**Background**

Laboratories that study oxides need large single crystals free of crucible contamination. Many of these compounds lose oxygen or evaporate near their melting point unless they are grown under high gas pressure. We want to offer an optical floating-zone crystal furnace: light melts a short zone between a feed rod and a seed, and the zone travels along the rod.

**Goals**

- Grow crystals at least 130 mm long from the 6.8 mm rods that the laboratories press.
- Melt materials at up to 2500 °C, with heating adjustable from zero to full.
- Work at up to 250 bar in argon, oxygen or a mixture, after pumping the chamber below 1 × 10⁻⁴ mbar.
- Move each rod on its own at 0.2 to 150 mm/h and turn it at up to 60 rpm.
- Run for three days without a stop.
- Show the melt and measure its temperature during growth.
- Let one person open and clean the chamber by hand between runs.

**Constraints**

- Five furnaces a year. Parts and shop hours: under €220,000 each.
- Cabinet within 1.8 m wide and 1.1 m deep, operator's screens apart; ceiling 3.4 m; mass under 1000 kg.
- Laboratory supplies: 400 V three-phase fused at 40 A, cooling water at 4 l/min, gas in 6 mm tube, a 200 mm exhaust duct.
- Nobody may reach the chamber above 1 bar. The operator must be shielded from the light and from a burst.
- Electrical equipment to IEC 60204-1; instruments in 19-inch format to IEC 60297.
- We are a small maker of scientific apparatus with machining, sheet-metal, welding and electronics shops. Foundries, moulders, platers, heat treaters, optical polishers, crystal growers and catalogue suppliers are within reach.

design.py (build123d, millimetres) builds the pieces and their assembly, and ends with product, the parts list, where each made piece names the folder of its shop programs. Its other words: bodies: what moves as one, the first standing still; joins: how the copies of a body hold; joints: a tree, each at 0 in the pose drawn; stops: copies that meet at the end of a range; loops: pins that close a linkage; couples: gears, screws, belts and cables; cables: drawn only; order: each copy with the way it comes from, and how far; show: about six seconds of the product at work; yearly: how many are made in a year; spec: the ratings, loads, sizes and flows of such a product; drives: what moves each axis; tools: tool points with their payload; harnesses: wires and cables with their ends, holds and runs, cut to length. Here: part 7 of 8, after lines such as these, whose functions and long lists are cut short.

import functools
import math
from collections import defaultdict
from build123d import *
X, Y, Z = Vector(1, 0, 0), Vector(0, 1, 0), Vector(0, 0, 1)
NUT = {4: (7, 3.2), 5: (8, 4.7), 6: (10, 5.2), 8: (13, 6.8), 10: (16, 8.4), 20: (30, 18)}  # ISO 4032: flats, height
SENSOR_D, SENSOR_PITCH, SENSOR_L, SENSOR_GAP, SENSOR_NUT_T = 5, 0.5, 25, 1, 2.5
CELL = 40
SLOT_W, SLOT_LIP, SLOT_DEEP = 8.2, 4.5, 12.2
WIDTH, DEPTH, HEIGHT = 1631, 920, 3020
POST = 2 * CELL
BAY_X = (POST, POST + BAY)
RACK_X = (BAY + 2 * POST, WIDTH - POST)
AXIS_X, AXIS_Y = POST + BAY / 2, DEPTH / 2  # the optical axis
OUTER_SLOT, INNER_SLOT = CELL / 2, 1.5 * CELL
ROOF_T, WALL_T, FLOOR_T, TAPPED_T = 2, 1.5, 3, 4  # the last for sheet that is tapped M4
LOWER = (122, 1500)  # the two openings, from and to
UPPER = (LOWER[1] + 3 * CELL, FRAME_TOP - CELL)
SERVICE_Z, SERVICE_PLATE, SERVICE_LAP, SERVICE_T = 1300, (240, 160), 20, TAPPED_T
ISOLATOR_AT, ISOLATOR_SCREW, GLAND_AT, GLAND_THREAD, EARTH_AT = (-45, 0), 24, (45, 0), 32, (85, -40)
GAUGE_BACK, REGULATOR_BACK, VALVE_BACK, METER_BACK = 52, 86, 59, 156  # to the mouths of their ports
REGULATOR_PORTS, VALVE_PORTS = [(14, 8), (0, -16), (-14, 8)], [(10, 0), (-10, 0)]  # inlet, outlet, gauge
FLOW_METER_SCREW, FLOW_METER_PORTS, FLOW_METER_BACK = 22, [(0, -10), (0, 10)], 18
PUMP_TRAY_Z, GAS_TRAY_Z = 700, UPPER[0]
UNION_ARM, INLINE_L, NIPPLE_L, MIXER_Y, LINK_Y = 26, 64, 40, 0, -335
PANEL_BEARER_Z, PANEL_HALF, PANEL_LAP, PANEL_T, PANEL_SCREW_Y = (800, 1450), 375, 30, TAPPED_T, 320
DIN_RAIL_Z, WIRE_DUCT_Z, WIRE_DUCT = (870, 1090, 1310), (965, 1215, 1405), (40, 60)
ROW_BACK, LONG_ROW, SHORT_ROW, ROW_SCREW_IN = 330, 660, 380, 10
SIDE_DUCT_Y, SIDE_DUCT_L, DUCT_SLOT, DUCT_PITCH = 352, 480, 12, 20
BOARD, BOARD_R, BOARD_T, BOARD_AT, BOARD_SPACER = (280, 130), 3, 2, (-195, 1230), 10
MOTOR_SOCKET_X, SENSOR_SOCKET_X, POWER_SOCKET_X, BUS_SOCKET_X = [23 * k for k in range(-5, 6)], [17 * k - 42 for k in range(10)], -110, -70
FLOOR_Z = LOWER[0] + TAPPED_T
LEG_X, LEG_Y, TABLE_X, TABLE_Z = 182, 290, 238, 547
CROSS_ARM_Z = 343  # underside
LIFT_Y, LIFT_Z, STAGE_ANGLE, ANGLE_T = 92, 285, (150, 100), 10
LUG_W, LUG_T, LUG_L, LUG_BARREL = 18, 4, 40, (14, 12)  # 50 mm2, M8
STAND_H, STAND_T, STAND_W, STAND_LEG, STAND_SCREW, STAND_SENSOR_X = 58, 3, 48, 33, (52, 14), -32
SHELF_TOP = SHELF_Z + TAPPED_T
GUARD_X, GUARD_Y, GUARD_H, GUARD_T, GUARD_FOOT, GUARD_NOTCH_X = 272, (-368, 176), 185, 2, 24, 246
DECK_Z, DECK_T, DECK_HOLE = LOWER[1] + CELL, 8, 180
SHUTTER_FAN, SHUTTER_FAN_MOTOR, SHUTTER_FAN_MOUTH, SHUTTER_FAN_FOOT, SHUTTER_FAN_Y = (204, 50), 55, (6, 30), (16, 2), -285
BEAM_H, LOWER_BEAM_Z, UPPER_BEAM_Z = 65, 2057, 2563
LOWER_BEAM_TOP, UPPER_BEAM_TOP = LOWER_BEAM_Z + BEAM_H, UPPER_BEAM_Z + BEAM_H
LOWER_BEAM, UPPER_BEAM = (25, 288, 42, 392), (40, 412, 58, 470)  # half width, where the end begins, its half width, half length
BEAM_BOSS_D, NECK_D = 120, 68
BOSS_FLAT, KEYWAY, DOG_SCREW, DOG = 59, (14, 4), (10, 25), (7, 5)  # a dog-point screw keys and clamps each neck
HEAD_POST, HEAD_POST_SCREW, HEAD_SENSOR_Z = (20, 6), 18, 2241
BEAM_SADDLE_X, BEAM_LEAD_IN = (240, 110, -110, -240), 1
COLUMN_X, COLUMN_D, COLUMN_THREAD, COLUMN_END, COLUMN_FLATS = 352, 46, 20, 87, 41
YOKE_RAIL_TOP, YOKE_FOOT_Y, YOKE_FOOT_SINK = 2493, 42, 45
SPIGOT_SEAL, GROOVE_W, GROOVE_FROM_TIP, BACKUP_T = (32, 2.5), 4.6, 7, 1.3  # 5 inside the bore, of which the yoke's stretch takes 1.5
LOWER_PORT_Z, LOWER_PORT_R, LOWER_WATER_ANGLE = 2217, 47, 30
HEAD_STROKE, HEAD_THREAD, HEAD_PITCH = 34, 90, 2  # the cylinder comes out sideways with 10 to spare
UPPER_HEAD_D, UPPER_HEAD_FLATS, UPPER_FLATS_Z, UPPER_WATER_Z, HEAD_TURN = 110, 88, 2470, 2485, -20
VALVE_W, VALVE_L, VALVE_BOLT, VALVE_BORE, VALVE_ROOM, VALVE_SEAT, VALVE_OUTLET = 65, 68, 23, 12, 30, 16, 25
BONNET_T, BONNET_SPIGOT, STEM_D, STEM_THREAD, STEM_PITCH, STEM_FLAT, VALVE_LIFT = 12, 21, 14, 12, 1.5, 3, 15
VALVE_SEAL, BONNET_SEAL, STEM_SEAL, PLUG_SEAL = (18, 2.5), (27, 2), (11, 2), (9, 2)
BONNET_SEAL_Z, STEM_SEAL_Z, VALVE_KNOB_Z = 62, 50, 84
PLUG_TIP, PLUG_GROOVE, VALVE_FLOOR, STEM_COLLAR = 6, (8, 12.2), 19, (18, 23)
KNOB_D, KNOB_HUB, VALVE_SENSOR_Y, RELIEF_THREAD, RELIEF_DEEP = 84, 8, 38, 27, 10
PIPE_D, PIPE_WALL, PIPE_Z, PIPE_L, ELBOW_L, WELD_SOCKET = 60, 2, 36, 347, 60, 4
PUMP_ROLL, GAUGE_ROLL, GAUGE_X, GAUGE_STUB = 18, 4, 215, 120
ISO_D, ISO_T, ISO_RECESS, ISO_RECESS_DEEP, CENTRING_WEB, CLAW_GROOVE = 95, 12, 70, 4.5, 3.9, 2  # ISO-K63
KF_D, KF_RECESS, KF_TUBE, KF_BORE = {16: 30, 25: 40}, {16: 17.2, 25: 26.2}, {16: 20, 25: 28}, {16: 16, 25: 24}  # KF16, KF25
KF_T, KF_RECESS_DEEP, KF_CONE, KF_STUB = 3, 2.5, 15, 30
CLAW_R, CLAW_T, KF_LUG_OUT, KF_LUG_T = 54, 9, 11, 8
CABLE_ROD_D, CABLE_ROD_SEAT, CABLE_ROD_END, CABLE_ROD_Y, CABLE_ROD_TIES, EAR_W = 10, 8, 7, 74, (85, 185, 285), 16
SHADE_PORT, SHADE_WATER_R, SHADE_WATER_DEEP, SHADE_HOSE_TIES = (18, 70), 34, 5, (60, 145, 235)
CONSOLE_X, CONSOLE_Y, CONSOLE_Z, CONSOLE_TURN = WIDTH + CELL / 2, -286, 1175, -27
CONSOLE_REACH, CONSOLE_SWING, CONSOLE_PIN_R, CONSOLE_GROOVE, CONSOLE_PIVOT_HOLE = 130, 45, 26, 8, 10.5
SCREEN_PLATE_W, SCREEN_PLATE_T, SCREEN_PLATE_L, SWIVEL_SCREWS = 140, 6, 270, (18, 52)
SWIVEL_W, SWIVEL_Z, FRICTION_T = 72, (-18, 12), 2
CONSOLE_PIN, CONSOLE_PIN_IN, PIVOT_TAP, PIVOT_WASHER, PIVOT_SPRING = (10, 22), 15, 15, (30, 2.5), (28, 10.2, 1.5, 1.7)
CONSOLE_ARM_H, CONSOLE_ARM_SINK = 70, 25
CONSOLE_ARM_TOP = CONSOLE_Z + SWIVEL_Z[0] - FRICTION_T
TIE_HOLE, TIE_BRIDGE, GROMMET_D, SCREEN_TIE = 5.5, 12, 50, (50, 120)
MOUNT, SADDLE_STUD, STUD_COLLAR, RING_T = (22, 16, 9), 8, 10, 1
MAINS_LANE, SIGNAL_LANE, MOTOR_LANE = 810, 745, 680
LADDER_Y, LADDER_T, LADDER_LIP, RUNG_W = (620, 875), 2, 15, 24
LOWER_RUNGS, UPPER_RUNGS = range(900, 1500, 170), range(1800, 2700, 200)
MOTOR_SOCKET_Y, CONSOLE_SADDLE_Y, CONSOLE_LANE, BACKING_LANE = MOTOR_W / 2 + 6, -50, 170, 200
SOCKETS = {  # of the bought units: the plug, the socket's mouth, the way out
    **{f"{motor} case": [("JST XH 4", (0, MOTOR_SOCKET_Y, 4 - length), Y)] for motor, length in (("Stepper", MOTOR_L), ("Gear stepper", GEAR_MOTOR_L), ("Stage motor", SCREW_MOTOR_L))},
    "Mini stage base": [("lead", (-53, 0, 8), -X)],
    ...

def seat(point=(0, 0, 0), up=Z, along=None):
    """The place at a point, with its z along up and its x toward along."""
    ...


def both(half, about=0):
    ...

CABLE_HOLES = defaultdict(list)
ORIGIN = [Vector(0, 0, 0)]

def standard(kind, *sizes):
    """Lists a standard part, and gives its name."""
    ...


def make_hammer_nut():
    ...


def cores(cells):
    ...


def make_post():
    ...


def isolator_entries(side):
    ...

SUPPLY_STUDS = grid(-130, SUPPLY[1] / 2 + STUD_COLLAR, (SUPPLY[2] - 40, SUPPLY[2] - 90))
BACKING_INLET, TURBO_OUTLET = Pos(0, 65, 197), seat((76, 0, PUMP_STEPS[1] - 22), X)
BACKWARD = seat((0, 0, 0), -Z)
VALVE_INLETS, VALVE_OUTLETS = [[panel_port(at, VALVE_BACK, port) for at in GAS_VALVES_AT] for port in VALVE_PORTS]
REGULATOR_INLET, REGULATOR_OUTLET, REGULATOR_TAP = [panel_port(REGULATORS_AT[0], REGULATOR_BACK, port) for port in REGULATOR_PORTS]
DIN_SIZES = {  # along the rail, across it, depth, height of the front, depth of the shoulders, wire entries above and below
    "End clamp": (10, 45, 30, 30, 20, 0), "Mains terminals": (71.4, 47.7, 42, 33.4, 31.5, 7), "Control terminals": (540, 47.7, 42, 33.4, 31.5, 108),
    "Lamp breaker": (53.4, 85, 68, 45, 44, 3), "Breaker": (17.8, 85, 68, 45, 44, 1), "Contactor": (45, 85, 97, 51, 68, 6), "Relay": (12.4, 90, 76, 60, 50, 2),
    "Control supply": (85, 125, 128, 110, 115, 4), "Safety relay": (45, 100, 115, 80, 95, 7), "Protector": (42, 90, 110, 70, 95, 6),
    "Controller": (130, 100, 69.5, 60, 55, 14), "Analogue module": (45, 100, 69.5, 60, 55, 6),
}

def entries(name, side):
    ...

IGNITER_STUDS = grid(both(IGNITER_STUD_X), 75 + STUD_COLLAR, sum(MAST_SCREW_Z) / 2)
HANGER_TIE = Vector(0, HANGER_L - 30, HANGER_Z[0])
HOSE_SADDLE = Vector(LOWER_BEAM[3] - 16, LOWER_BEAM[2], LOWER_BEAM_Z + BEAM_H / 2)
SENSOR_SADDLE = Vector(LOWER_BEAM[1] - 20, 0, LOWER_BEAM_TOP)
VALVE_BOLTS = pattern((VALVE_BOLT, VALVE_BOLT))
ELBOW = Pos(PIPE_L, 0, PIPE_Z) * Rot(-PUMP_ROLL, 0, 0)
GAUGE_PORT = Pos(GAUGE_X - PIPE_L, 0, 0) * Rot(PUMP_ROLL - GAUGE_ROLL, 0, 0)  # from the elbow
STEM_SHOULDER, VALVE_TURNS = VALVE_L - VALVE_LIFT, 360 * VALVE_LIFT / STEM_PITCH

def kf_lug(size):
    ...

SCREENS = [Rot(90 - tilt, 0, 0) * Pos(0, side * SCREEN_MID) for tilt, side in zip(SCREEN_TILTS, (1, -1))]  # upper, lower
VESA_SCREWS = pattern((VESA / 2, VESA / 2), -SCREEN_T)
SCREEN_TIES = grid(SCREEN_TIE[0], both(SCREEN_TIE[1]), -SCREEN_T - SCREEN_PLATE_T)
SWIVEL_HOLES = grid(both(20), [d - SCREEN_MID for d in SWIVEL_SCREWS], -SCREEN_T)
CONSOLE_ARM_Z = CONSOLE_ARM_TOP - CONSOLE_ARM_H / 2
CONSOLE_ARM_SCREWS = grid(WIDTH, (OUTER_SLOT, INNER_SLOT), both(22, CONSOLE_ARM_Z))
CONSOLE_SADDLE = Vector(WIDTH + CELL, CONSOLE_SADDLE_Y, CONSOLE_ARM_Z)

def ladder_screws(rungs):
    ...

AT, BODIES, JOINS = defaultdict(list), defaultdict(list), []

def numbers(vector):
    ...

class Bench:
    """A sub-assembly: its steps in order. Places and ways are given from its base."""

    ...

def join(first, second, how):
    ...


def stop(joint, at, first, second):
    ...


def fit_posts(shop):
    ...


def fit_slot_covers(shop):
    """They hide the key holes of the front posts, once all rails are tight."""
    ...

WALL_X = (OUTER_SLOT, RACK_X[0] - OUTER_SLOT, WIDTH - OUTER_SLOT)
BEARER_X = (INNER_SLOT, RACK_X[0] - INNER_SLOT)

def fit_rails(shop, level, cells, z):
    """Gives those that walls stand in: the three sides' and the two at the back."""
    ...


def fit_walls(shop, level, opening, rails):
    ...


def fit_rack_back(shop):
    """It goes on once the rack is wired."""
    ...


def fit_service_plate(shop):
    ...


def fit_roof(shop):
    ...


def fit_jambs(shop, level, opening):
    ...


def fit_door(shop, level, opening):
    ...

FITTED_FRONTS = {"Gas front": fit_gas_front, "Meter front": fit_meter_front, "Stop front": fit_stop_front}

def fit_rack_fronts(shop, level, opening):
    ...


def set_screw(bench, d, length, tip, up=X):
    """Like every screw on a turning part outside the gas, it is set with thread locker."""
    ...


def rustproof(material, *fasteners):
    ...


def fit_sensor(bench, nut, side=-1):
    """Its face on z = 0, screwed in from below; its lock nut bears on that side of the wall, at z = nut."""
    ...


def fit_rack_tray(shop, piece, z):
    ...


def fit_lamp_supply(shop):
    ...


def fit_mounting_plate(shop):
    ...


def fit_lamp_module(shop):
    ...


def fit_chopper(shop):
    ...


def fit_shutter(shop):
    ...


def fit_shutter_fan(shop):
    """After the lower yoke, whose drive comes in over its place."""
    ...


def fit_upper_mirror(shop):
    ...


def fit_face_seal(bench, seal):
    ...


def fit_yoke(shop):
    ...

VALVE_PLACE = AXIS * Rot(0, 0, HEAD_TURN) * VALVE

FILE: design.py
PUMP_FACE, GAUGE_FACE = ELBOW * Pos(0, 0, ELBOW_L), ELBOW * GAUGE_PORT * Pos(0, 0, GAUGE_STUB)


def fit_centring_ring(bench, kind, seal):
    group = bench.aside()
    group.put(f"{kind} centring ring")
    group.put(standard("O ring", *seal), Pos(0, 0, CENTRING_WEB / 2), Z * 15)
    bench.bring("centring ring", group, Z * 20)


def fit_kf_joint(bench, kind, size, seal, piece):
    fit_centring_ring(bench, kind, seal)
    name = bench.put(piece, Pos(0, 0, CENTRING_WEB), Z * 20)
    halves = [bench.at(Pos(0, 0, CENTRING_WEB / 2) * Rot(0, 0, turn)) for turn in (0, 180)]
    for half in halves:
        half.put(f"{kind} clamp half", Location(), Y * 30)
    for half in halves:
        half.screws("Cap screw", 4, 16, [(kf_lug(size), KF_LUG_T, 0)], Y)
    return name


def fit_vacuum(shop):
    port = shop.at(VALVE_PLACE)
    valve = port.aside()
    body, elbow = valve.put("Valve body"), valve.at(ELBOW)
    pump, gauge = valve.at(PUMP_FACE), valve.at(GAUGE_FACE)
    pipe, bend = elbow.put("Vacuum pipe", Location(), X * 30), elbow.put("Vacuum elbow", Location(), Z * 70)
    flange, stub = pump.put("Pump flange", BACKWARD, Z * 20), gauge.put("Gauge stub", BACKWARD, Z * 20)
    for pair in ((pipe, body), (bend, pipe), (flange, bend), (stub, pipe)):
        join(*pair, "weld")  # TIG, fully penetrated; with nickel filler between pipe and valve body
    fit_face_seal(valve, VALVE_SEAL)
    valve.put("Relief valve", seat((-VALVE_W / 2, 0, PIPE_Z), -X), -X * 20)
    top = valve.aside()
    spindle = top.at(body="vacuum valve")
    stem = spindle.put("Valve stem")
    spindle.put(standard("O ring", *STEM_SEAL), Pos(0, 0, STEM_SEAL_Z), Z * 50)
    spindle.put("Plug backup ring", Pos(0, 0, PLUG_GROOVE[1] - BACKUP_T), -Z * 10)
    spindle.put(standard("O ring", *PLUG_SEAL), Pos(0, 0, PLUG_GROOVE[1] - BACKUP_T - PLUG_SEAL[1] / 2), -Z * 10)
    bonnet = top.put("Valve bonnet", Location(), Z * 50)
    top.put(standard("O ring", *BONNET_SEAL), Pos(0, 0, BONNET_SEAL_Z), -Z * 55)
    valve.bring("valve bonnet", top, Z * 60)
    fit_centring_ring(pump, "Pump", (72, 5.3))
    case, *_ = pump.unit(["Turbo pump case", "Turbo pump foot", "Turbo pump cover"], Pos(0, 0, CENTRING_WEB), Z * 20)
    for k in range(4):
        jaws = pump.at(Rot(0, 0, 45 + 90 * k))
        join(jaws.put("Tapped claw", Pos(0, 0, CENTRING_WEB), Z * 3, X * 20), case, "clamp")
        jaws.put("Plain claw", BACKWARD, -Z * 3, X * 20)
        jaws.screws("Cap screw", 8, 45, [(CLAW_R, 0, 0)], -Z, ISO_T + CLAW_T)
    fit_kf_joint(gauge, "Gauge", 25, (28, 5), "Vacuum gauge")
    port.bring("vacuum line", valve, Z * 600)
    port.screws("Cap screw", 6, 90, VALVE_BOLTS, Z, VALVE_L + BONNET_T)
    face = VALVE_KNOB_Z + KNOB_HUB - SENSOR_GAP
    fit_sensor(port.at(Pos(0, VALVE_SENSOR_Y, face)), VALVE_L + BONNET_T - face, 1)
    knob = port.at(Pos(0, 0, VALVE_KNOB_Z), "vacuum valve")
    knob.put("Valve knob", Location(), Z * 30)
    set_screw(knob, 5, 8, (STEM_FLAT, 0, 5))
    rustproof("stainless steel 316", standard("Set screw", 5, 8))
    port.joint("vacuum valve", "screw", "frame", "vacuum valve", (0, 0, VALVE_L), Z, (0, VALVE_TURNS), pitch=STEM_PITCH)
    stop("vacuum valve", 0, stem, body)
    stop("vacuum valve", VALVE_TURNS, stem, bonnet)


def fit_console_arm(shop):
    group = shop.aside()
    arm = group.put("Console arm")
    pin = group.put(standard("Dowel", *CONSOLE_PIN), Pos(CONSOLE_X, CONSOLE_Y + CONSOLE_PIN_R, CONSOLE_ARM_TOP - CONSOLE_PIN_IN), Z * 20)
    join(pin, arm, "press")
    shop.hammer_nuts(CONSOLE_ARM_SCREWS, X, Z)
    shop.bring("console arm", group, X * 50)
    shop.screws("Cap screw", 6, 25, CONSOLE_ARM_SCREWS, X, CELL - CONSOLE_ARM_SINK, CONSOLE_ARM_SINK)
    return pin


def fit_console(shop, pin):
    pivot = shop.at(Pos(CONSOLE_X, CONSOLE_Y, CONSOLE_Z))
    washer = pivot.put("Friction washer", Pos(0, 0, SWIVEL_Z[0] - FRICTION_T), Z * 20)
    console = pivot.at(Rot(0, 0, CONSOLE_TURN) * Pos(0, -CONSOLE_REACH), "console")
    swivel = console.put("Console swivel", Location(), Z * 30)
    pivot.put("Friction washer", Pos(0, 0, SWIVEL_Z[1]), Z * 40)
    stack = pivot.at(Pos(0, 0, SWIVEL_Z[1] + FRICTION_T))
    stack.put("Pivot washer", Location(), Z * 40)
    stack.put("Pivot spring", Pos(0, 0, PIVOT_WASHER[1]), Z * 40)
    stack.screws("Cap screw", 10, 120, ORIGIN, Z, PIVOT_WASHER[1] + PIVOT_SPRING[3])
    shop.nuts(10, [(CONSOLE_X, CONSOLE_Y, CONSOLE_ARM_TOP - CONSOLE_ARM_H)], -Z, 20)  # locks the screw in the arm's thread
    console.put("Screen plate", Location(), -Y * 50)
    console.at(SCREENS[0]).screws("Button screw", 6, 16, SWIVEL_HOLES, Z)
    for place in SCREENS:
        screen = console.at(place)
        join(*screen.unit(["Monitor screen", "Monitor case"], Location(), X * 700), "glue")  # one unit as sold
        screen.screws("Button screw", 4, 12, VESA_SCREWS, -Z, SCREEN_PLATE_T)
    pivot.joint("console", "hinge", "frame", "console", (0, 0, 0), Z, (0, CONSOLE_SWING), holds_by=[washer, swivel])
    for end in (0, CONSOLE_SWING):
        stop("console", end, swivel, pin)


# ---- Wiring and hoses
LOOMS, WIRING = [], Bench()
LOWER_MOUNTS, UPPER_MOUNTS = Bench(), Bench()  # what goes in before the walls
PARTITION_X, PANEL_X, PUMP_TRAY_TOP = WALL_X[1] + SLOT_W / 2, RACK_X[1] - PANEL_T, PUMP_TRAY_Z + FLOOR_T
MOTOR_CABLE, SENSOR_LEAD = ("4x0.34 screened flex cable", 5.7), ("3x0.14 flex cable", 3.5)  # kind, diameter
MAINS_CABLE, SIGNAL_CABLE, LOCK_CABLE, FINE_CABLE = ("3x0.75 cable", 5.7), ("4x0.25 screened cable", 5.3), ("8x0.25 cable", 6.3), ("4x0.14 screened flex cable", 4.4)
LAMP_LEAD, USB_CABLE = ("50 mm2 silicone", 11.6), ("USB flex cable", 4)
GAS_HOSE = ("grey all-metal hose DN4 for 400 bar, braided 316L, with welded 6 mm tube ends", 10)  # it bends to a radius of 50 at rest, and of 150 where it moves
WATER_HOSE, SAMPLE_HOSE, THERMOSTAT_LEAD = ("white PFA hose", 6), ("white PTFE hose", 6), ("2x0.25 silicone cable", 3.8)
CORE_COLOURS, MAINS_COLOURS = ("brown", "white", "blue", "black", "grey", "pink", "violet"), {"N": "blue", "PE": "green-yellow"}
PLUG_OUT = {"JST": 2.8, "M12": 40, "C13": 44, "RJ45": 22, "HDMI": 30, "USB-A": 24, "USB-B": 24, "D-sub": 34, "pluggable": 10, "ferrule": 5, "ring": 11}

# Nets at the rail devices, above and below, each from the back forward. The supply's three minus terminals are common.
# Each earth wire has a terminal of its own, whose foot clamps to the rail: the rail is the earth bar.
DEVICE_NETS = {
    "Mains terminals-1": ("L1 L2 L3 N PE", ""),
    "Lamp breaker-1": ("L1_A L2_A L3_A", "L1 L2 L3"),
    "Contactor-1": ("L1_A L2_A L3_A +24V_MOTORS MIRROR_A COIL_A", "L1_B L2_B L3_B +24V_BETWEEN MIRROR_B GND"),
    "Contactor-2": ("L1_LAMP L2_LAMP L3_LAMP +24V_SAFE MIRROR_C COIL_B", "L1_B L2_B L3_B +24V_BETWEEN MIRROR_B GND"),
    "Breaker-1": ("L_AUX", "L1"),
    "Breaker-2": ("L_STRIKE", "L2_LAMP"),
    "Breaker-3": ("L_CONTROL", "L3"),
    "Relay-1": ("RUN_BLOWER GND", "L_AUX L_BLOWER"),
    "Relay-2": ("RUN_PUMP GND", "L_AUX L_PUMP"),
    "Relay-3": ("IGNITE GND", "L_STRIKE L_IGNITER"),
    "Relay-4": ("AIR GND", "RUN_LAMP COOLED_RUN"),
    "Control supply-1": ("+24V_ALL GND 0V 0V_POWER", "L_CONTROL N PE"),
    "Safety relay-1": ("+24V GND A0 B0 A6 B6 OPEN_GAS", "MIRROR_A RESET COIL_A COIL_B SAFE GAS_SAFE"),
    "Protector-1": ("+24V_ALL GND", "+24V +24V_MOTORS +24V_DOORS +24V_GAS +24V_TURBO +24V_PC"),
    "Controller-1": ("+24V GND SAFE AIR WATER TURBO_READY PC_A PC_B", "+24V RUN_BLOWER RUN_PUMP IGNITE RUN_TURBO RUN_LAMP +24V_DOORS RELEASE OPEN_GAS GND BUS_A BUS_B"),
    "Analogue module-1": ("+24V GND ARGON OXYGEN PRESSURE CURRENT", "SET_ARGON SET_OXYGEN"),
    "Analogue module-2": ("+24V GND VACUUM PURITY", "SET_PRESSURE SET_CURRENT"),
}
BOARD_NETS = {"J22": (POWER_SOCKET_X, "+24V_SAFE GND GND +24V"), "J23": (BUS_SOCKET_X, "spare BUS_A BUS_B")}
PANEL_WIRES = [  # by how the net's name begins: size and colour, diameter, amps
    (("L1", "L2", "L3"), "2.5 mm2 black", 3.7, 10), ("L_", "1.5 mm2 black", 3, 2.3), ("N", "1.5 mm2 blue", 3, 2.3), ("PE", "2.5 mm2 green-yellow", 3.7, 0),
    ("+24V_ALL", "6 mm2 red", 4.8, 16), (("+24V", "GND", "0V"), "1.5 mm2 violet", 3, 5),
    (("RELEASE", "UNLOCK"), "0.5 mm2 grey", 1.7, 1.4), ("", "0.5 mm2 grey", 1.7, 0.5),
]


def door_lock(k):
    """Both channels run through the stop button and the four locks in turn."""
    return f"Door lock-{k}", LOCK_CABLE, f"+24V_DOORS A{k} 0V A{k + 1} UNLOCK B{k} B{k + 1}", 0.35


FIELD_CABLES = [  # on the control terminals, from the back forward: unit, cable, nets, amps
    ("Lamp supply-1", ("4x2.5 cable", 9.6), "L1_LAMP L2_LAMP L3_LAMP PE", 10), ("Backing pump-1", MAINS_CABLE, "L_PUMP N PE", 0.6), ("Blower-1", MAINS_CABLE, "L_BLOWER N PE", 1),
    ("Igniter-1", MAINS_CABLE, "L_IGNITER N PE", 0.5), ("Rack fan-1", MAINS_CABLE, "L_AUX N PE", 0.3),
    door_lock(3), door_lock(4), ("Turbo pump foot-1", ("4x0.75 cable", 6.3), "+24V_TURBO RUN_TURBO 0V_POWER TURBO_READY", 4.6), ("Flow switch-1", SIGNAL_CABLE, "+24V WATER", 0.06),
    ("Flow controller-1", SIGNAL_CABLE, "+24V_GAS SET_ARGON 0V ARGON", 0.35), ("Flow controller-2", SIGNAL_CABLE, "+24V_GAS SET_OXYGEN 0V OXYGEN", 0.35),
    ("Pressure controller-1", SIGNAL_CABLE, "+24V_GAS SET_PRESSURE 0V PRESSURE", 0.35), ("Vacuum gauge-1", SIGNAL_CABLE, "+24V_GAS VACUUM 0V", 0.1), ("Oxygen meter-1", SIGNAL_CABLE, "+24V_GAS PURITY 0V", 1.1),
    ("Limit sensor-12", SENSOR_LEAD, "GAS_SAFE VALVE_SHUT 0V", 0.15), ("Limit sensor-11", SENSOR_LEAD, "VALVE_SHUT ALL_SHUT 0V", 0.14), ("Shut-off valve-1", SIGNAL_CABLE, "ALL_SHUT 0V", 0.13),
    ("Pressure switch-1", SIGNAL_CABLE, "RELEASE UNLOCK", 1.4), ("Thermostat-1", THERMOSTAT_LEAD, "A5 A6", 0.05), ("Thermostat-2", THERMOSTAT_LEAD, "B5 B6", 0.05),
    ("Shutter fan-1", THERMOSTAT_LEAD, "+24V 0V", 0.35), door_lock(1), door_lock(2), ("Air flow sensor-1", SIGNAL_CABLE, "WATER AIR 0V", 0.05),
    ("Lamp supply-1/2", SIGNAL_CABLE, "COOLED_RUN SET_CURRENT 0V CURRENT", 0.02), ("Computer-1/6", FINE_CABLE, "PC_A PC_B 0V", 0.02), ("Computer-1/5", ("2x0.75 cable", 5.6), "+24V_PC 0V_POWER", 3.8),
    ("Stop station-1", SIGNAL_CABLE, "A0 A1 B0 B1", 0.05), ("Reset button-1", FINE_CABLE, "MIRROR_C RESET", 0.05),
    ("Monitor case-1", MAINS_CABLE, "L_AUX N PE", 0.2), ("Monitor case-2", MAINS_CABLE, "L_AUX N PE", 0.2),
]
M12_PINS = {"Air flow sensor-1": (1, 4, 3), "Flow switch-1": (1, 4), "Reset button-1": (1, 4), "Shut-off valve-1": (4, 3)}  # IEC 60947-5-2: 1 plus, 3 minus, 4 a closing contact or a coil
FIELD = {
    unit: (kind, nets, amps, "Control terminals-1", sum(len(before[2].split()) for before in FIELD_CABLES[:n]))
    for n, (unit, kind, nets, amps) in enumerate(FIELD_CABLES)
}


class Station:
    """An end, which has a name and reaches so far out along way, or a hold, on which the bundle lies toward up."""

    def __init__(self, at, way, name=None, reach=0, up=Vector(), **words):
        self.at, self.way, self.name, self.up, self.words = Vector(at), Vector(way).normalized(), name, Vector(up), words
        self.passed, self.heading = not name or words.get("by") == "strip", Vector(words.get("exit", self.way))
        self.reach = self.way * reach


class Loom:
    """A harness: a tree of runs, and the cables and wires that lie in it."""

    def __init__(self, name, **words):
        self.words, self.runs, self.lines, self.cables, self.wires = {"name": name, **words}, [], [], [], []
        self.neighbours = defaultdict(list)
        LOOMS.append(self)

    def run(self, start, *way, **words):
        """Through stations and points; a number is slack, added to the free length. Gives the last station."""
        points, slack = [], 0
        for item in way:
            if isinstance(item, Station):
                self.runs.append((start, points, slack, item, words))
                self.neighbours[start].append(item)
                self.neighbours[item].append(start)
                start, points, slack = item, [], 0
            elif isinstance(item, int):
                slack = item
            else:
                points.append(Vector(item))
        return start

    def cable(self, kind, first, last, nets="", amps=None, skip=(0, 0)):
        """skip: the pins of each end that come before its cores."""
        pins = enumerate(zip(nets.split(), M12_PINS.get(last.name, range(1, len(CORE_COLOURS) + 1))), 1)
        cores = [[net, str(k + skip[0]), str(pin + skip[1]), MAINS_COLOURS.get(net, CORE_COLOURS[pin - 1]), amps] for k, (net, pin) in pins]
        self.cables.append({"kind": kind[0], "d": kind[1], "from": first.name, "to": last.name} | ({"cores": cores} if cores else {"amps": amps} if amps else {}))
        self.lines.append((first, last, kind[1]))

    def wire(self, net, first, last, size, d, amps):
        """Between two (station, pin)."""
        self.wires.append([net, *(f"{end.name}.{pin}" for end, pin in (first, last)), size, amps])
        self.lines.append((first[0], last[0], d))

    def field(self, unit, gather, *way, **words):
        """A unit's cable: from its terminals to the hold where the bundle gathers, if any, and from where it branches off to the unit."""
        kind, nets, amps, copy, first = FIELD[unit]
        start = terminals(copy, -1, nets, first, f"terminals of {unit}")
        if gather:
            self.run(start, gather)
        self.cable(kind, start, self.run(*[start] * (not gather), *way, plug(unit, **words)), nets, amps)

    def path(self, here, goal, came=None):
        ways = [[]] if here is goal else filter(None, (self.path(there, goal, here) for there in self.neighbours[here] if there is not came))
        return next(([here] + way for way in ways), None)

    def harness(self):
        sizes, ends, holds, runs = defaultdict(list), {}, {}, []
        for first, last, d in self.lines:
            for station in self.path(first, last):
                sizes[station].append(d)
        names = {station: station.name or f"hold {k}" for k, station in enumerate(self.neighbours)}
        places = {station: station.at + station.up * (math.hypot(*across) * (0.6 if across[1:] else 0.5)) for station, across in sizes.items()}
        for station, name in names.items():
            place = {} if "ref" in station.words else {"at": numbers(places[station]), "along" if station.passed else "out": numbers(station.way)}
            (ends if station.name else holds)[name] = place | station.words
        for first, points, slack, last, words in self.runs:
            corners = [places[first] + first.reach, *points, places[last] + last.reach]
            line = Polyline(*corners) if "dressed" in words else Spline(*corners, tangents=(first.heading, last.heading if last.passed else -last.heading))
            runs.append({"via": [names[first], math.ceil(line.length) + slack, *map(numbers, points), names[last]], **({"cover": "ties"} if sizes[first][1:] and sizes[last][1:] and "dressed" not in words else {}), **words})
        words = {key: value for key, value in ({"after": WIRING.steps[-1]["put"][-1]} | self.words).items() if value}
        return {**words, "ends": ends, "holds": holds, "runs": runs, "wires": self.wires, "cables": self.cables}


def site(copy):
    piece, k = copy.rsplit("-", 1)
    return piece, Bench(AT[piece][int(k) - 1])


def end_on(copy, by, at, out, name=None, **words):
    """Place and way out are the piece's own."""
    mouth = site(copy)[1].at(seat(at, out))
    return Station(mouth.point(), mouth.way(Z), name or copy, PLUG_OUT.get(by.split()[0], 0), on=copy, by=by, row=mouth.way(X), **words)


def plug(unit, **words):
    """In a copy's first socket, or in the one named after a stroke."""
    copy, _, k = unit.partition("/")
    return end_on(copy, *SOCKETS[site(copy)[0]][int(k or 1) - 1], unit, keyed="label", **words)


def port(copy, at=Z * UNION_ARM, out=Z, **words):
    return end_on(copy, "fitting", at, out, **words)


def lug(copy, d, at, axis, out, name):
    """A ring terminal on a stud."""
    return Station(site(copy)[1].point(at), out, name, PLUG_OUT["ring"], on=copy, by=f"ring M{d}", row=numbers(axis))


def terminals(copy, side, nets, first=0, name=None):
    piece, device = site(copy)
    pins = (entries(piece, side) if piece in DIN_SIZES else isolator_entries(side))[first:first + len(nets.split())]
    return Station(device.point((pins[0] + pins[-1]) / 2), device.way(Y * side), name or f"{copy} {'above' if side > 0 else 'below'}", PLUG_OUT["ferrule"],
                   on=copy, by="ferrule", row=device.way(X), pins={str(k): device.point(pin) for k, pin in enumerate(pins, 1)})


def board_plug(ref, x, side):
    board = site("Motor board-1")[1]
    return Station(board.point((x, side * BOARD[1] / 2, BOARD_T + 4)), board.way(Y * side), ref, PLUG_OUT["pluggable"], board="Motor board-1", ref=ref, out=board.way(Y * side), keyed="coding pins")


def pierce(piece, points, up, d):
    own = Bench(AT[piece][0].inverse())
    CABLE_HOLES[piece] += [(own.point(point), own.way(-up), d) for point in points]


def through(piece, *point, up=X):
    """Fits a grommet, and gives its place."""
    pierce(piece, [point], up, GROMMET_D)
    WIRING.put("Tray grommet" if up is Z else "Grommet", seat(point, up), up * 15)
    return point


def tie(piece, point, way, up):
    """Through two holes in a plate."""
    pierce(piece, [Vector(point) + up.cross(Vector(way)).normalized() * offset for offset in both(TIE_BRIDGE / 2)], up, TIE_HOLE)
    return Station(point, way, up=up, tie=f"{piece}-1")


def partition(z):
    return "Lower partition" if z < LOWER[1] else "Upper partition"

def hole(y, z):
    return through(partition(z), PARTITION_X, y, z)


def wall_tie(y, z, way, up=X):
    return tie(partition(z), (PARTITION_X - WALL_T * (up.X < 0), y, z), way, up)


def rung(lane, z, way=Z):
    return tie("Lower ladder" if z in LOWER_RUNGS else "Upper ladder", (RACK_X[0] + LADDER_T, lane, z), way, X)


def rungs(lane, heights, way=Z):
    return [rung(lane, z, way) for z in heights]


def tray_hole(lane):
    return through("Gas tray", RACK_X[0] + 38, lane, GAS_TRAY_Z + FLOOR_T, up=Z)


def mount(profile, point, way, up):
    """Pushed into a slot that runs along way."""
    name = (LOWER_MOUNTS if point[2] < LOWER[1] else UPPER_MOUNTS).put("Tie mount", seat(point, up, way), up * 15)
    join(name, profile, "snap")
    return Station(Vector(point) + up * MOUNT[2], way, up=up, tie=name)


def saddle(point, way, up, bench=UPPER_MOUNTS):
    name = bench.put("Tie saddle", seat(point, up, way), up * 15)
    return Station(Vector(point) + up * MOUNT[2], way, up=up, tie=name)


def beam_saddles(sizes, z):
    return [saddle((AXIS_X + x, AXIS_Y + sizes[0], z + BEAM_H / 2), -X, Y) for x in BEAM_SADDLE_X]


def behind_boss(saddles):
    return (AXIS_X, AXIS_Y + BEAM_BOSS_D / 2 + 16, saddles[0].at.Z)


def rod_ties(k, face, way):
    """Along a drive's cable rod, from the beam's face outward."""
    return [Station(Vector(AXIS_X, AXIS_Y + CABLE_ROD_Y - CABLE_ROD_D / 2, face) + way * z, way, up=-Y, tie=f"Cable rod-{k}") for z in CABLE_ROD_TIES]


def tray_tie(x, y, way):
    return tie("Pump tray", (x, y, PUMP_TRAY_TOP), way, Z)


def plate_tie(y, z, way):
    return tie("Mounting plate", (PANEL_X, y, z), way, -X)


def wire_panel():
    """Single wires in the ducts; each net but earth is looped from one terminal to the next, in twin ferrules."""
    loom, chains, corner, back = Loom("Panel", after="Motor board-1"), defaultdict(list), None, AXIS_Y + ROW_BACK
    ends = [(terminals(copy, side, nets), nets) for copy, sides in DEVICE_NETS.items() for side, nets in zip((1, -1), sides) if nets]
    for unit, (_, nets, _, copy, first) in FIELD.items():
        live = nets.removesuffix(" PE")
        ends.append((terminals(copy, 1, live, first, f"terminals for {unit}"), live))
    ends += [(board_plug(ref, x, -1), nets) for ref, (x, nets) in BOARD_NETS.items()]
    for z, duct in zip(WIRE_DUCT_Z, ("Long duct-1", "Short duct-1", "Short duct-2")):
        fork = Station((PANEL_X - WIRE_DUCT[1] / 2, AXIS_Y + SIDE_DUCT_Y, z), Z)
        corner = loom.run(corner, fork, dressed=True, **{"in": "Side duct-1"}) if corner else fork
        row = sorted(((end, nets) for end, nets in ends if 0 < (z - end.at.Z) * end.way.Z < 220), key=lambda pair: -pair[0].at.Y)
        for end, nets in row:
            slot = Vector(fork.at.X, back - DUCT_PITCH * round((back - end.at.Y) / DUCT_PITCH), z)
            if fork.at.Y - slot.Y > 120 and end is not row[-1][0]:
                fork = loom.run(fork, Station(slot, -Y), dressed=True, **{"in": duct})
            loom.run(fork, *[slot] * (slot != fork.at), slot - end.way * (WIRE_DUCT[0] / 2 + 4), end, dressed=True)
            for net, pin in {net: pin for pin, net in enumerate(nets.split(), 1)}.items():
                chains[net].append((end, pin))
    for net, pins in chains.items():
        for pair in zip(pins, pins[1:]):
            loom.wire(net, *pair, *next(wire for start, *wire in PANEL_WIRES if net.startswith(start)))


def wire_motors():
    """From the board under the gas tray to the ladders; the camera's and the pyrometer's leads go the same way."""
    loom, motors, sensors, braid = Loom("Motors"), [], [], {"cover": "grey braid"}

    def branch(unit, *way, **words):
        (sensors if "sensor" in unit else motors).append(loom.run(*way, plug(unit), **words))

    middle, front = AXIS_Y + BOARD_AT[0], AXIS_Y - PANEL_HALF + 20
    above, below = plate_tie(middle, 1420, Z), plate_tie(215, 1070, -Z)
    across = loom.run(above, tie("Gas tray", (1430, middle, GAS_TRAY_Z), -X, -Z))
    loom.run(below, (1540, 160, 1015), plate_tie(front, 1070, Z), plate_tie(front, 1350, Z), across)
    fork = loom.run(across, tie("Gas tray", (1290, 430, GAS_TRAY_Z), Y, -Z), tie("Gas tray", (1220, 640, GAS_TRAY_Z), (-2, 1, 0), -Z))

    # shutter and chopper
    down = loom.run(fork, rung(MOTOR_LANE, LOWER_RUNGS[3], -Z))
    bay = loom.run(down, hole(MOTOR_LANE, 1330), Station((950, MOTOR_LANE, 1320), -X))
    deck = loom.run(bay, tie("Shutter deck", (850, 500, DECK_Z), -Y, -Z), tie("Shutter deck", (790, 390, DECK_Z), -X, -Z))
    branch("Gear stepper case-1", deck)
    tail = loom.run(bay, *[tie("Shutter deck", (x, 700, DECK_Z), -X, -Z) for x in (760, 470)])
    branch("Limit sensor-5", tail, (370, 670, 1490))
    branch("Limit sensor-6", tail, (365, 640, 1480))
    chopper = loom.run(bay, tie("Shelf", (840, 740, SHELF_TOP), -X, Z), inline_plug(1, "Chopper"))
    motors.append(chopper)

    # lamp stage
    foot = loom.run(down, *rungs(MOTOR_LANE, LOWER_RUNGS[2::-1], -Z))
    floor = loom.run(foot, hole(MOTOR_LANE, 800), wall_tie(MOTOR_LANE, 620, -Z, -X), wall_tie(MOTOR_LANE, 330, -Z, -X), tie("Bay floor", (780, 660, FLOOR_Z), -X, Z))
    branch("Stage motor case-2", floor, 20, (660, 620, 145))
    branch("Limit sensor-2", floor, 12, (665, 640, 150), (560, 600, 205))
    lift = loom.run(floor, 20, (640, 660, 140), tie("Stage angle", (AXIS_X, AXIS_Y + LIFT_Y + ANGLE_T, LIFT_Z), Z, Y))
    branch("Stage motor case-3", lift, (560, 590, 365), (585, 555, 370))
    branch("Limit sensor-3", lift, (525, 560, 355))
    left = loom.run(floor, (600, 690, 130), tie("Bay floor", (420, 600, FLOOR_Z), -Y, Z))
    branch("Stage motor case-1", left)
    branch("Limit sensor-1", left, (395, 520, 155))

    # seed drive and pyrometer
    up = loom.run(fork, (1100, MOTOR_LANE, 1535), tray_hole(MOTOR_LANE), *rungs(MOTOR_LANE, UPPER_RUNGS[:2]))
    bay = loom.run(up, hole(MOTOR_LANE, 2090), Station((950, MOTOR_LANE, 2100), -X))
    lower = beam_saddles(LOWER_BEAM, LOWER_BEAM_Z)
    loom.run(bay, *lower[:2], behind_boss(lower), *lower[2:], **braid)
    branch("Stepper case-3", bay)
    branch("Gear stepper case-3", lower[3], (205, 550, 2020))
    branch("Limit sensor-9", lower[2], (440, 520, 2065), (468, 508, 2054))
    branch("Limit sensor-10", lower[1], (530, 532, 2060), *rod_ties(2, LOWER_BEAM_Z, -Z))
    hanger = loom.run(bay, (912, 640, 2115), (925, 460, 2165), Station(site("Mirror hanger-3")[1].point(HANGER_TIE), -Y, up=-Z, tie="Mirror hanger-3"))
    branch("Mini stage base-1", hanger, (760, 90, 2235), (640, 85, 2240))
    branch("Mini stage base-2", hanger, 20, (780, 160, 2080))
    loom.cable(USB_CABLE, loom.run(foot, plug("Computer-1/8")), loom.run(hanger, 20, (830, 80, 2170), plug("Pyrometer head-1")), amps=0.1)

    # feed drive and camera
    rail = loom.run(up, *rungs(MOTOR_LANE, UPPER_RUNGS[2:4]), hole(MOTOR_LANE, 2520), mount("Yoke rail-2", (BEARER_X[1], 590, YOKE_RAIL_TOP), -Y, Z))
    upper = beam_saddles(UPPER_BEAM, UPPER_BEAM_Z)
    loom.run(rail, *upper[:2], behind_boss(upper), *upper[2:])
    branch("Stepper case-2", rail)
    branch("Gear stepper case-2", upper[3], (205, 560, 2670))
    branch("Limit sensor-7", upper[1], (560, 535, 2620), (530, 510, 2631))
    branch("Limit sensor-8", upper[1], (530, 540, 2625), *rod_ties(1, UPPER_BEAM_TOP, Z))
    loom.cable(("Cat6", 6), loom.run(foot, plug("Computer-1/7")), loom.run(upper[3], (90, 590, 2650), plug("Camera body-1")), amps=0.1)

    for k, (x, motor) in enumerate(zip(MOTOR_SOCKET_X, motors, strict=True), 1):
        loom.run(start := board_plug(f"J{k}", x, 1), above)
        kind, amps = (FINE_CABLE, 0.4) if "Mini" in motor.name else (MOTOR_CABLE, 1.7)
        loom.cable(kind, start, motor, coil_nets(k), amps)
    for k, (x, sensor) in enumerate(zip(SENSOR_SOCKET_X, sensors + [chopper], strict=True), 1):
        loom.run(start := board_plug(f"J{len(motors) + k}", x, -1), below)
        loom.cable(SENSOR_LEAD, start, sensor, sensor_nets(k), 0.01, (0, 4 * (sensor is chopper)))
    wire_chopper(motors.index(chopper) + 1, len(sensors) + 1)


def coil_nets(k):
    return " ".join(f"M{k}_{end}" for end in ("A2", "A1", "B1", "B2"))


def sensor_nets(k):
    return f"+24VS SENSOR{k} GND"


def inline_plug(side, other):
    return Station((AXIS_X + GUARD_NOTCH_X, 670, SHELF_TOP + 7), Y * side, "inline plug", 8, on="Shelf-1", by="Micro-Fit 2x4", row=numbers(X), mates=f"{other}.inline plug")


def wire_chopper(channel, limit):
    """Laid before the guard goes on."""
    loom, start = Loom("Chopper", after="@chopper 1"), inline_plug(-1, "Motors")
    fork = loom.run(start, tie("Shelf", (start.at.X, 590, SHELF_TOP), -Y, Z), tie("Shelf", (620, 280, SHELF_TOP), (-1, -2, 0), Z))
    loom.cable(MOTOR_CABLE, start, loom.run(fork, (545, 235, 1232), plug("Stepper case-1")), coil_nets(channel), 1.7)
    loom.cable(SENSOR_LEAD, start, loom.run(fork, (530, 215, 1228), tie("Shelf", (AXIS_X + STAND_SENSOR_X, 275, SHELF_TOP), Y, Z), plug("Limit sensor-4")), sensor_nets(limit), 0.01, (4, 0))


def wire_lamp():
    """The igniter lies in the anode's lead, where its 40 kV have free air all round; both leads have slack for the lamp stage."""
    loom, (size, d) = Loom("Lamp"), LAMP_LEAD
    plus, minus = [lug("Lamp supply-1", 8, at, Y, -X, name) for at, name in zip(SUPPLY_STUDS, ("plus", "minus"))]
    inlet, outlet = [lug("Igniter-1", 8, at, Y, out, name) for at, out, name in zip(IGNITER_STUDS, (-Z, X), ("igniter in", "igniter out"))]
    cathode, anode = [end_on(f"Cable lug-{k}", "lead", (LUG_L, 0, LUG_BARREL[0] / 2 + 0.5), X) for k in (1, 2)]
    pair, back = Station(hole(800, 560), -X), AXIS_Y + LEG_Y + CELL / 2
    for start in (plus, minus):
        loom.run(start, pair)
    loom.run(pair, *[mount("Table rail-2", (x, back, TABLE_Z - OUTER_SLOT), -X, Y) for x in (700, 300)], (212, 776, 530), (161, 680, 535), inlet)
    side = loom.run(pair, (850, 720, 450), mount("Table tie-4", (AXIS_X + LEG_X + CELL / 2, AXIS_Y, CROSS_ARM_Z - OUTER_SLOT), -Y, X))
    loom.run(side, 10, (670, 320, 278), (530, 295, 300), cathode)
    loom.wire("LAMP+", (plus, 1), (inlet, 1), f"{size} grey", d, 155)
    loom.wire("LAMP-", (minus, 1), (cathode, 1), f"{size} black", d, 155)
    loom = Loom("Ignition")
    loom.run(outlet, 15, (370, 555, 735), anode, cover="grey sleeve")  # aluminised glass cloth: it crosses the beam
    loom.wire("ANODE", (outlet, 1), (anode, 1), f"{size} grey", d, 155)


def earth(bench, stud, face, axis, out, name):
    """A ring terminal between two nuts."""
    for lift in (0, NUT[6][1] + RING_T):
        bench.nuts(6, [face + axis * lift], axis, 25)
    return Station(face + axis * NUT[6][1], out, name, PLUG_OUT["ring"], on=stud[0], by="ring M6", row=numbers(axis))


def wire_feed():
    """The isolator breaks the three phases; the supply's earth, the service plate's and the frame's have a terminal each."""
    loom, phases, gland, plate = Loom("Feed"), "L1_IN L2_IN L3_IN", site("Mains gland-1")[1], site("Service plate-1")[1]
    outside, strip = Station(gland.point((0, 0, 80)), -Y, "supply", by="open"), Station(gland.point((0, 0, -30)), -Y, "cores", by="strip")
    loom.run(outside, Station(gland.point((0, 0, 12)), -Y, by="Mains gland-1"), strip)
    loom.cable(("5x10 cable", 18), outside, strip, f"{phases} N PE", 13)
    line, load, mains = terminals("Isolator body-1", 1, phases), terminals("Isolator body-1", -1, phases), terminals("Mains terminals-1", -1, f"{phases} N PE PE PE")
    stud, screw = Vector(RACK_X[1], DEPTH - INNER_SLOT, SERVICE_Z), Vector(plate.point((*EARTH_AT, -SERVICE_T)))
    LOWER_MOUNTS.hammer_nuts([stud], -X, Z)
    frame = earth(LOWER_MOUNTS, LOWER_MOUNTS.screws("Stud", 6, 25, [stud], -X, 15), stud, -X, -Z, "frame earth")
    inlet = earth(WIRING, WIRING.screws("Cap screw", 6, 20, [screw], Y, SERVICE_T), screw, -Y, -Z, "inlet earth")
    post, lower = [mount("Post-6", (stud.X, stud.Y, z), -Z, -X) for z in (1100, 850)]
    for way in ((strip, (1270, 840, 1370), line), (inlet, (1300, 825, 1205), post), (strip, (1290, 835, 1240), post), (load, post), (frame, post), (post, lower, (1520, 800, 775), mains)):
        loom.run(*way, cover="grey sleeve")
    for k, net in enumerate(phases.split(), 1):
        loom.wire(net, (strip, k), (line, k), "10 mm2 black", 6.1, 13)
        loom.wire(f"L{k}", (load, k), (mains, k), "10 mm2 black", 6.1, 13)
    loom.wire("N", (strip, 4), (mains, 4), "10 mm2 blue", 6.1, 2.3)
    for pair in (((strip, 5), (mains, 5)), ((inlet, 1), (mains, 6)), ((frame, 1), (mains, 7))):
        loom.wire("PE", *pair, "10 mm2 green-yellow", 6.1, 0)


def wire_mains():
    for name, unit in (("Lamp power", "Lamp supply-1"), ("Lamp control", "Lamp supply-1/2")):
        Loom(name).field(unit, None, through("Pump tray", *tuple(plug(unit).at)[:2], PUMP_TRAY_TOP, up=Z))
    loom, gather = Loom("Mains"), tray_tie(1400, 660, -X)
    fork = loom.run(gather, tray_tie(1250, MAINS_LANE, -X), tray_tie(1120, MAINS_LANE, -X))
    table = [mount("Table rail-2", (x, AXIS_Y + LEG_Y, TABLE_Z - CELL), -X, -Z) for x in (600, 400)]
    post = loom.run(fork, hole(MAINS_LANE - 10, 730), mount("Post-4", (BAY_X[1], DEPTH - INNER_SLOT, 580), -Z, -X))
    loom.field("Backing pump-1", gather, gather)
    loom.field("Blower-1", gather, post, (800, 700, 430))
    loom.field("Igniter-1", gather, post, (820, 830, 480), (680, 790, 490), *table, (362, 705, 490), (230, 600, 490))
    loom.field("Rack fan-1", gather, fork, rung(MAINS_LANE, LOWER_RUNGS[0]), 30, (1035, 825, 1020), (1075, 835, 990))  # slack, to pull its plug with the panel held off


def wire_signals():
    loom, gather = Loom("Lower signals"), tray_tie(1390, 430, (-3, 1, 0))
    bay = loom.run(gather, tray_tie(1120, 450, -X), Station(hole(450, 730), -X))
    loom.field("Air flow sensor-1", gather, bay, wall_tie(450, 540, -Z, -X))
    for k, z, way in ((1, 560, -Z), (2, 1000, Z)):
        loom.field(f"Door lock-{k}", gather, bay, (930, 300, 730), mount("Post-3", (BEARER_X[1], POST, z), way, Y))

    loom, gather = Loom("Upper signals"), tray_tie(1410, 510, -X)
    tray = loom.run(gather, tray_tie(1290, 640, Y), tray_tie(1150, 755, -X), *rungs(SIGNAL_LANE, LOWER_RUNGS), tray_hole(SIGNAL_LANE), rung(SIGNAL_LANE, UPPER_RUNGS[0]))
    loom.field("Pressure controller-1", gather, tray, (1050, 705, 1885))
    back = loom.run(tray, hole(SIGNAL_LANE, 1920), Station((950, SIGNAL_LANE, 1925), -X))
    loom.field("Flow switch-1", gather, back)
    deck = [tie("Shutter deck", (x, y, DECK_Z + DECK_T), way, Z) for x, y, way in ((885, 640, -Y), (885, 330, -Y), (760, AXIS_Y + SHUTTER_FAN_Y, -X))]
    loom.field("Shutter fan-1", gather, back, (890, 730, 1750), *deck)
    under = [tie("Shutter deck", (x, y, DECK_Z), way, -Z) for x, y, way in ((800, 790, (-1, -1, 0)), (570, 745, -X))]
    loom.field("Thermostat-1", gather, back, (890, 800, 1750), (865, 858, 1560), (845, 838, 1525), *under, (505, 690, 1505), (500, 610, 1485))  # round the deck's rear edge
    beam = saddle(SENSOR_SADDLE + Vector(AXIS_X, AXIS_Y), (-2, -1, 0), Z)
    post = Station((AXIS_X + HEAD_POST[0] / 2, AXIS_Y + BOSS_FLAT + HEAD_POST[1] / 2, 2150), Z, up=X, tie="Head sensor post-1")
    loom.field("Limit sensor-11", gather, back, (830, 600, 2115), beam, (680, 460, 2127), (590, 490, 2126), (535, 522, 2126), post, (516, 545, 2205), (505, 566, 2232))
    front = loom.run(tray, (1040, 670, 1940), wall_tie(500, 1980, -Y))
    for unit in ("Flow controller-1", "Flow controller-2", "Oxygen meter-1", "Shut-off valve-1", "Pressure switch-1"):
        loom.field(unit, gather, front)
    loom.field("Door lock-3", gather, front, (1010, 400, 1985), hole(330, 1990), (880, 130, 1990))
    bay = loom.run(tray, *rungs(SIGNAL_LANE, UPPER_RUNGS[1:4]), (1040, 670, 2550), wall_tie(500, 2600, -Y), (1025, 390, 2600), Station(hole(330, 2600), -X))
    loom.field("Door lock-4", gather, bay)
    loom.field("Turbo pump foot-1", gather, bay, (790, 110, 2520))
    loom.field("Vacuum gauge-1", gather, bay, (840, 345, 2660), (660, 300, 2660), exit=site("Vacuum gauge-1")[1].way(-Z))
    column = loom.run(bay, (890, 375, 2575), Station((AXIS_X + COLUMN_X, AXIS_Y - COLUMN_D / 2, 2505), -Z, up=-Y, tie="Column-2"))
    loom.field("Limit sensor-12", gather, column, (810, 425, 2470), (640, 405, 2545), (500, 392, 2556))
    loom.field("Thermostat-2", gather, column, (810, 435, 2460), (640, 420, 2485), (575, 422, 2460))

    loom, meter, switch = Loom("Meter switch", after="Oxygen meter-1"), plug("Oxygen meter-1/2"), plug("Meter switch-1")
    loom.cable(SENSOR_LEAD, meter, loom.run(meter, (1200, 230, 1970), switch), "+24V_METER METER_ON 0V_METER", 0.02)


def wire_console():
    for name, unit in (("Computer power", "Computer-1/5"), ("Computer link", "Computer-1/6")):
        Loom(name).field(unit, None)
    loom, gather = Loom("Stop"), Station((PANEL_X - 22, 135, 785), -Y)
    front = loom.run(gather, plate_tie(105, 900, Z))
    loom.field("Stop station-1", gather, front, 30, (1400, 170, 1130))
    loom.field("Reset button-1", gather, front, 20, (1440, 160, 1150))
    loom, gather = Loom("Console", after=None), Station((PANEL_X + 10, CONSOLE_LANE, 740), X)
    wall = through("Console wall", WALL_X[2] + SLOT_W / 2, CONSOLE_LANE, CONSOLE_ARM_Z)
    cavity = [(x, CONSOLE_LANE, z) for x, z in ((1602, 790), (1570, 1040))]  # round the bearer, and up behind the mounting plate
    arm = loom.run(gather, -70, *cavity, wall, saddle(CONSOLE_SADDLE, -Y, X, WIRING))  # pulled up, so that it doesn't bow against the wall
    for k, side in enumerate((1, -1)):
        screen = site(monitor := f"Monitor case-{k + 1}")[1]
        plate = Station(screen.point(SCREEN_TIES[k]), screen.way(Y * side), up=screen.way(-Z), tie="Screen plate-1")
        loom.run(arm, 25, (1700, -200, CONSOLE_ARM_Z + 55 * side), plate, cover="braid")
        loom.field(monitor, gather, plate, exit=screen.way(Y * -side))
        for n, kind in enumerate((("HDMI cable", 5), USB_CABLE), 1):
            loom.run(start := plug(f"Computer-1/{2 * k + n}"), gather)
            loom.cable(kind, start, loom.run(plate, plug(f"{monitor}/{n + 1}", exit=screen.way(Y * -side))), amps=0.1)


def hose(name, kind, first, *way, **words):
    loom = Loom(name, **words)
    loom.cable(kind, first, loom.run(first, *way))


def lay_chamber_hoses():
    """Gas goes in at the lower head and out at the upper; so does the water, which then cools the drive shade. All lie in the shadow of beam and shades."""
    gas_out, water_in, water_out, gas_in, water_up, water_feed, shade_in, shade_out = [port(f"Tube fitting-{k}") for k in range(1, 9)]
    water_in.words["after"] = water_in.name  # while a spanner still reaches it
    mixer, cross, drain = port("Shut-off valve-1", Z * INLINE_L), port("Union cross-1", -X * UNION_ARM, -X), port("Flow switch-1", Z * INLINE_L)
    level = LOWER_PORT_Z - HEAD_STROKE / 2  # the feed comes straight along the beam, and takes the head's travel in one shallow S
    hose("Gas feed", GAS_HOSE, mixer, (1258, 445, 2000), (1130, 415, 2170), hole(408, level), (850, 422, level), gas_in)
    hose("Water feed", WATER_HOSE, port("Bulkhead union-7", -Z * 32, -Z), 10, (785, 580, 2195), (680, 508, 2205), water_feed)
    loom, beam = Loom("Chamber hoses"), saddle(HOSE_SADDLE + Vector(AXIS_X, AXIS_Y), Z, Y)
    low, high = [Station((AXIS_X + COLUMN_X, AXIS_Y + COLUMN_D / 2, z), Z, up=Y, tie="Column-2") for z in (2300, 2370)]
    loom.run(cross, hole(490, 1680), (895, 500, 1820), beam, low, high)
    loom.run(water_up, 10, (700, 445, 2232), (815, 490, 2232), low)
    fork = loom.run(low, (845, 505, 2200), Station((770, 510, 2150), -X))
    loom.run(drain, (855, 620, 2165), fork)
    rod = [Station((AXIS_X, AXIS_Y + CABLE_ROD_Y + CABLE_ROD_D / 2, LOWER_BEAM_Z - z), -Z, up=Y, tie="Cable rod-2") for z in SHADE_HOSE_TIES]
    loom.run(fork, (680, 498, 2145), (580, 512, 2145), (522, 560, 2120), (501, 558, 2060), *rod, cover="grey sleeve")  # aluminised glass cloth
    for end in (shade_in, shade_out):
        loom.run(rod[-1], end)
    loom.run(high, gas_out)
    behind = loom.run(high, Station((AXIS_X, 580, UPPER_WATER_Z), -X))
    loom.run(behind, (375, 545, UPPER_WATER_Z), water_in)
    loom.run(behind, (400, 550, UPPER_WATER_Z), water_out)
    for kind, first, last in ((GAS_HOSE, gas_out, cross), (WATER_HOSE, water_up, water_in), (WATER_HOSE, water_out, shade_in), (WATER_HOSE, shade_out, drain)):
        loom.cable(kind, first, last)


def lay_sample_hoses():
    """From the exhaust through filter, valve and flow meter to the oxygen meter, and out at the back."""
    units = (("Sample filter case", VALVE_PORTS[::-1], GAUGE_BACK), ("Sample valve body", VALVE_PORTS[::-1], VALVE_BACK), ("Flow meter", FLOW_METER_PORTS, FLOW_METER_BACK), ("Oxygen meter", VALVE_PORTS[::-1], METER_BACK))
    ports = [port(f"{piece}-1", (*at, -back), -Z) for piece, places, back in units for at in places]
    hose("Sample", SAMPLE_HOSE, port("Union tee-1", X * UNION_ARM, X), (1070, 720, 2000), wall_tie(450, 2090, -Y), 45, (1060, 250, 2010), ports[0])
    hose("Sample outlet", SAMPLE_HOSE, port("Bulkhead union-6", -Z * 32, -Z), 50, ports[-1])
    for k, (first, last) in enumerate(zip(ports[1::2], ports[2::2]), 1):
        middle = (first.at + last.at) / 2
        hose(f"Sample link {k}", SAMPLE_HOSE, first, (middle.X, max(first.at.Y, last.at.Y) + 50, middle.Z + 30 * (k == 3)), last, after="Oxygen meter-1")


def lay_backing_hose():
    faces = UPPER_MOUNTS.at(AT["Turbo pump case"][0] * TURBO_OUTLET), LOWER_MOUNTS.at(AT["Backing pump"][0] * BACKING_INLET)
    ends = [port(fit_kf_joint(face, "Hose", 16, (18, 5), "Hose flange"), Z * KF_STUB) for face in faces]
    down = [hole(130, 2740), (1075, 160, 2640), *[wall_tie(BACKING_LANE, z, -Z) for z in (2350, 1900)], tray_hole(BACKING_LANE), wall_tie(330, 1300, (0, 1, -1))]
    hose("Backing line", ("grey corrugated stainless hose", KF_TUBE[16]), ends[0], *down, ends[1])


def fit_wiring():
    for piece, heights in (("Lower ladder", LOWER_RUNGS), ("Upper ladder", UPPER_RUNGS)):
        WIRING.hammer_nuts(ladder_screws(heights), X, Z)
        WIRING.put(piece, Location(), X * 30, -Y * 1000)
        WIRING.screws("Button screw", 6, 12, ladder_screws(heights), X, LADDER_T)
    for lay in (wire_panel, wire_feed, wire_mains, wire_lamp, wire_motors, wire_signals, wire_console, lay_chamber_hoses, lay_sample_hoses, lay_backing_hose):
        lay()
    return WIRING.steps


# ---- The whole machine
def fit_furnace():
    """Level by level: what hangs in the posts' slots goes down them before the next rails."""
    shop = Bench()
    fit_posts(shop)
    bottom = fit_rails(shop, "bottom ", 2, LOWER[0] - CELL)
    fit_lamp_module(shop)
    fit_lamp_supply(shop)
    fit_rack_tray(shop, "Pump tray", PUMP_TRAY_Z)
    fit_chopper(shop)
    fit_mounting_plate(shop)
    lower = len(shop.steps)
    fit_walls(shop, "Lower", LOWER, bottom)
    fit_service_plate(shop)
    middle = fit_rails(shop, "middle ", 3, LOWER[1] + INNER_SLOT)
    fit_shutter(shop)
    fit_rack_tray(shop, "Gas tray", GAS_TRAY_Z)
    fit_upper_mirror(shop)
    fit_yoke(shop)
    fit_shutter_fan(shop)
    fit_vacuum(shop)
    upper = len(shop.steps)
    fit_walls(shop, "Upper", UPPER, middle)
    fit_roof(shop)
    fit_slot_covers(shop)
    pin, closing = fit_console_arm(shop), shop.aside()
    for level, opening in (("Lower", LOWER), ("Upper", UPPER)):
        fit_jambs(shop, level, opening)
        fit_rack_fronts(closing, level, opening)
        fit_door(closing, level, opening)
    fit_rack_back(closing)
    fit_console(closing, pin)
    fit_wiring()
    return shop.steps[:lower] + LOWER_MOUNTS.steps + shop.steps[lower:upper] + UPPER_MOUNTS.steps + shop.steps[upper:] + WIRING.steps + closing.steps


ORDER = fit_furnace()

if __name__ == "__main__":
    assembly = Compound(children=[
        *[place * make_hammer_nut() for place in AT["Hammer nut"]],  # Hammer nut
        *[place * make_post() for place in AT["Post"]],  # Post
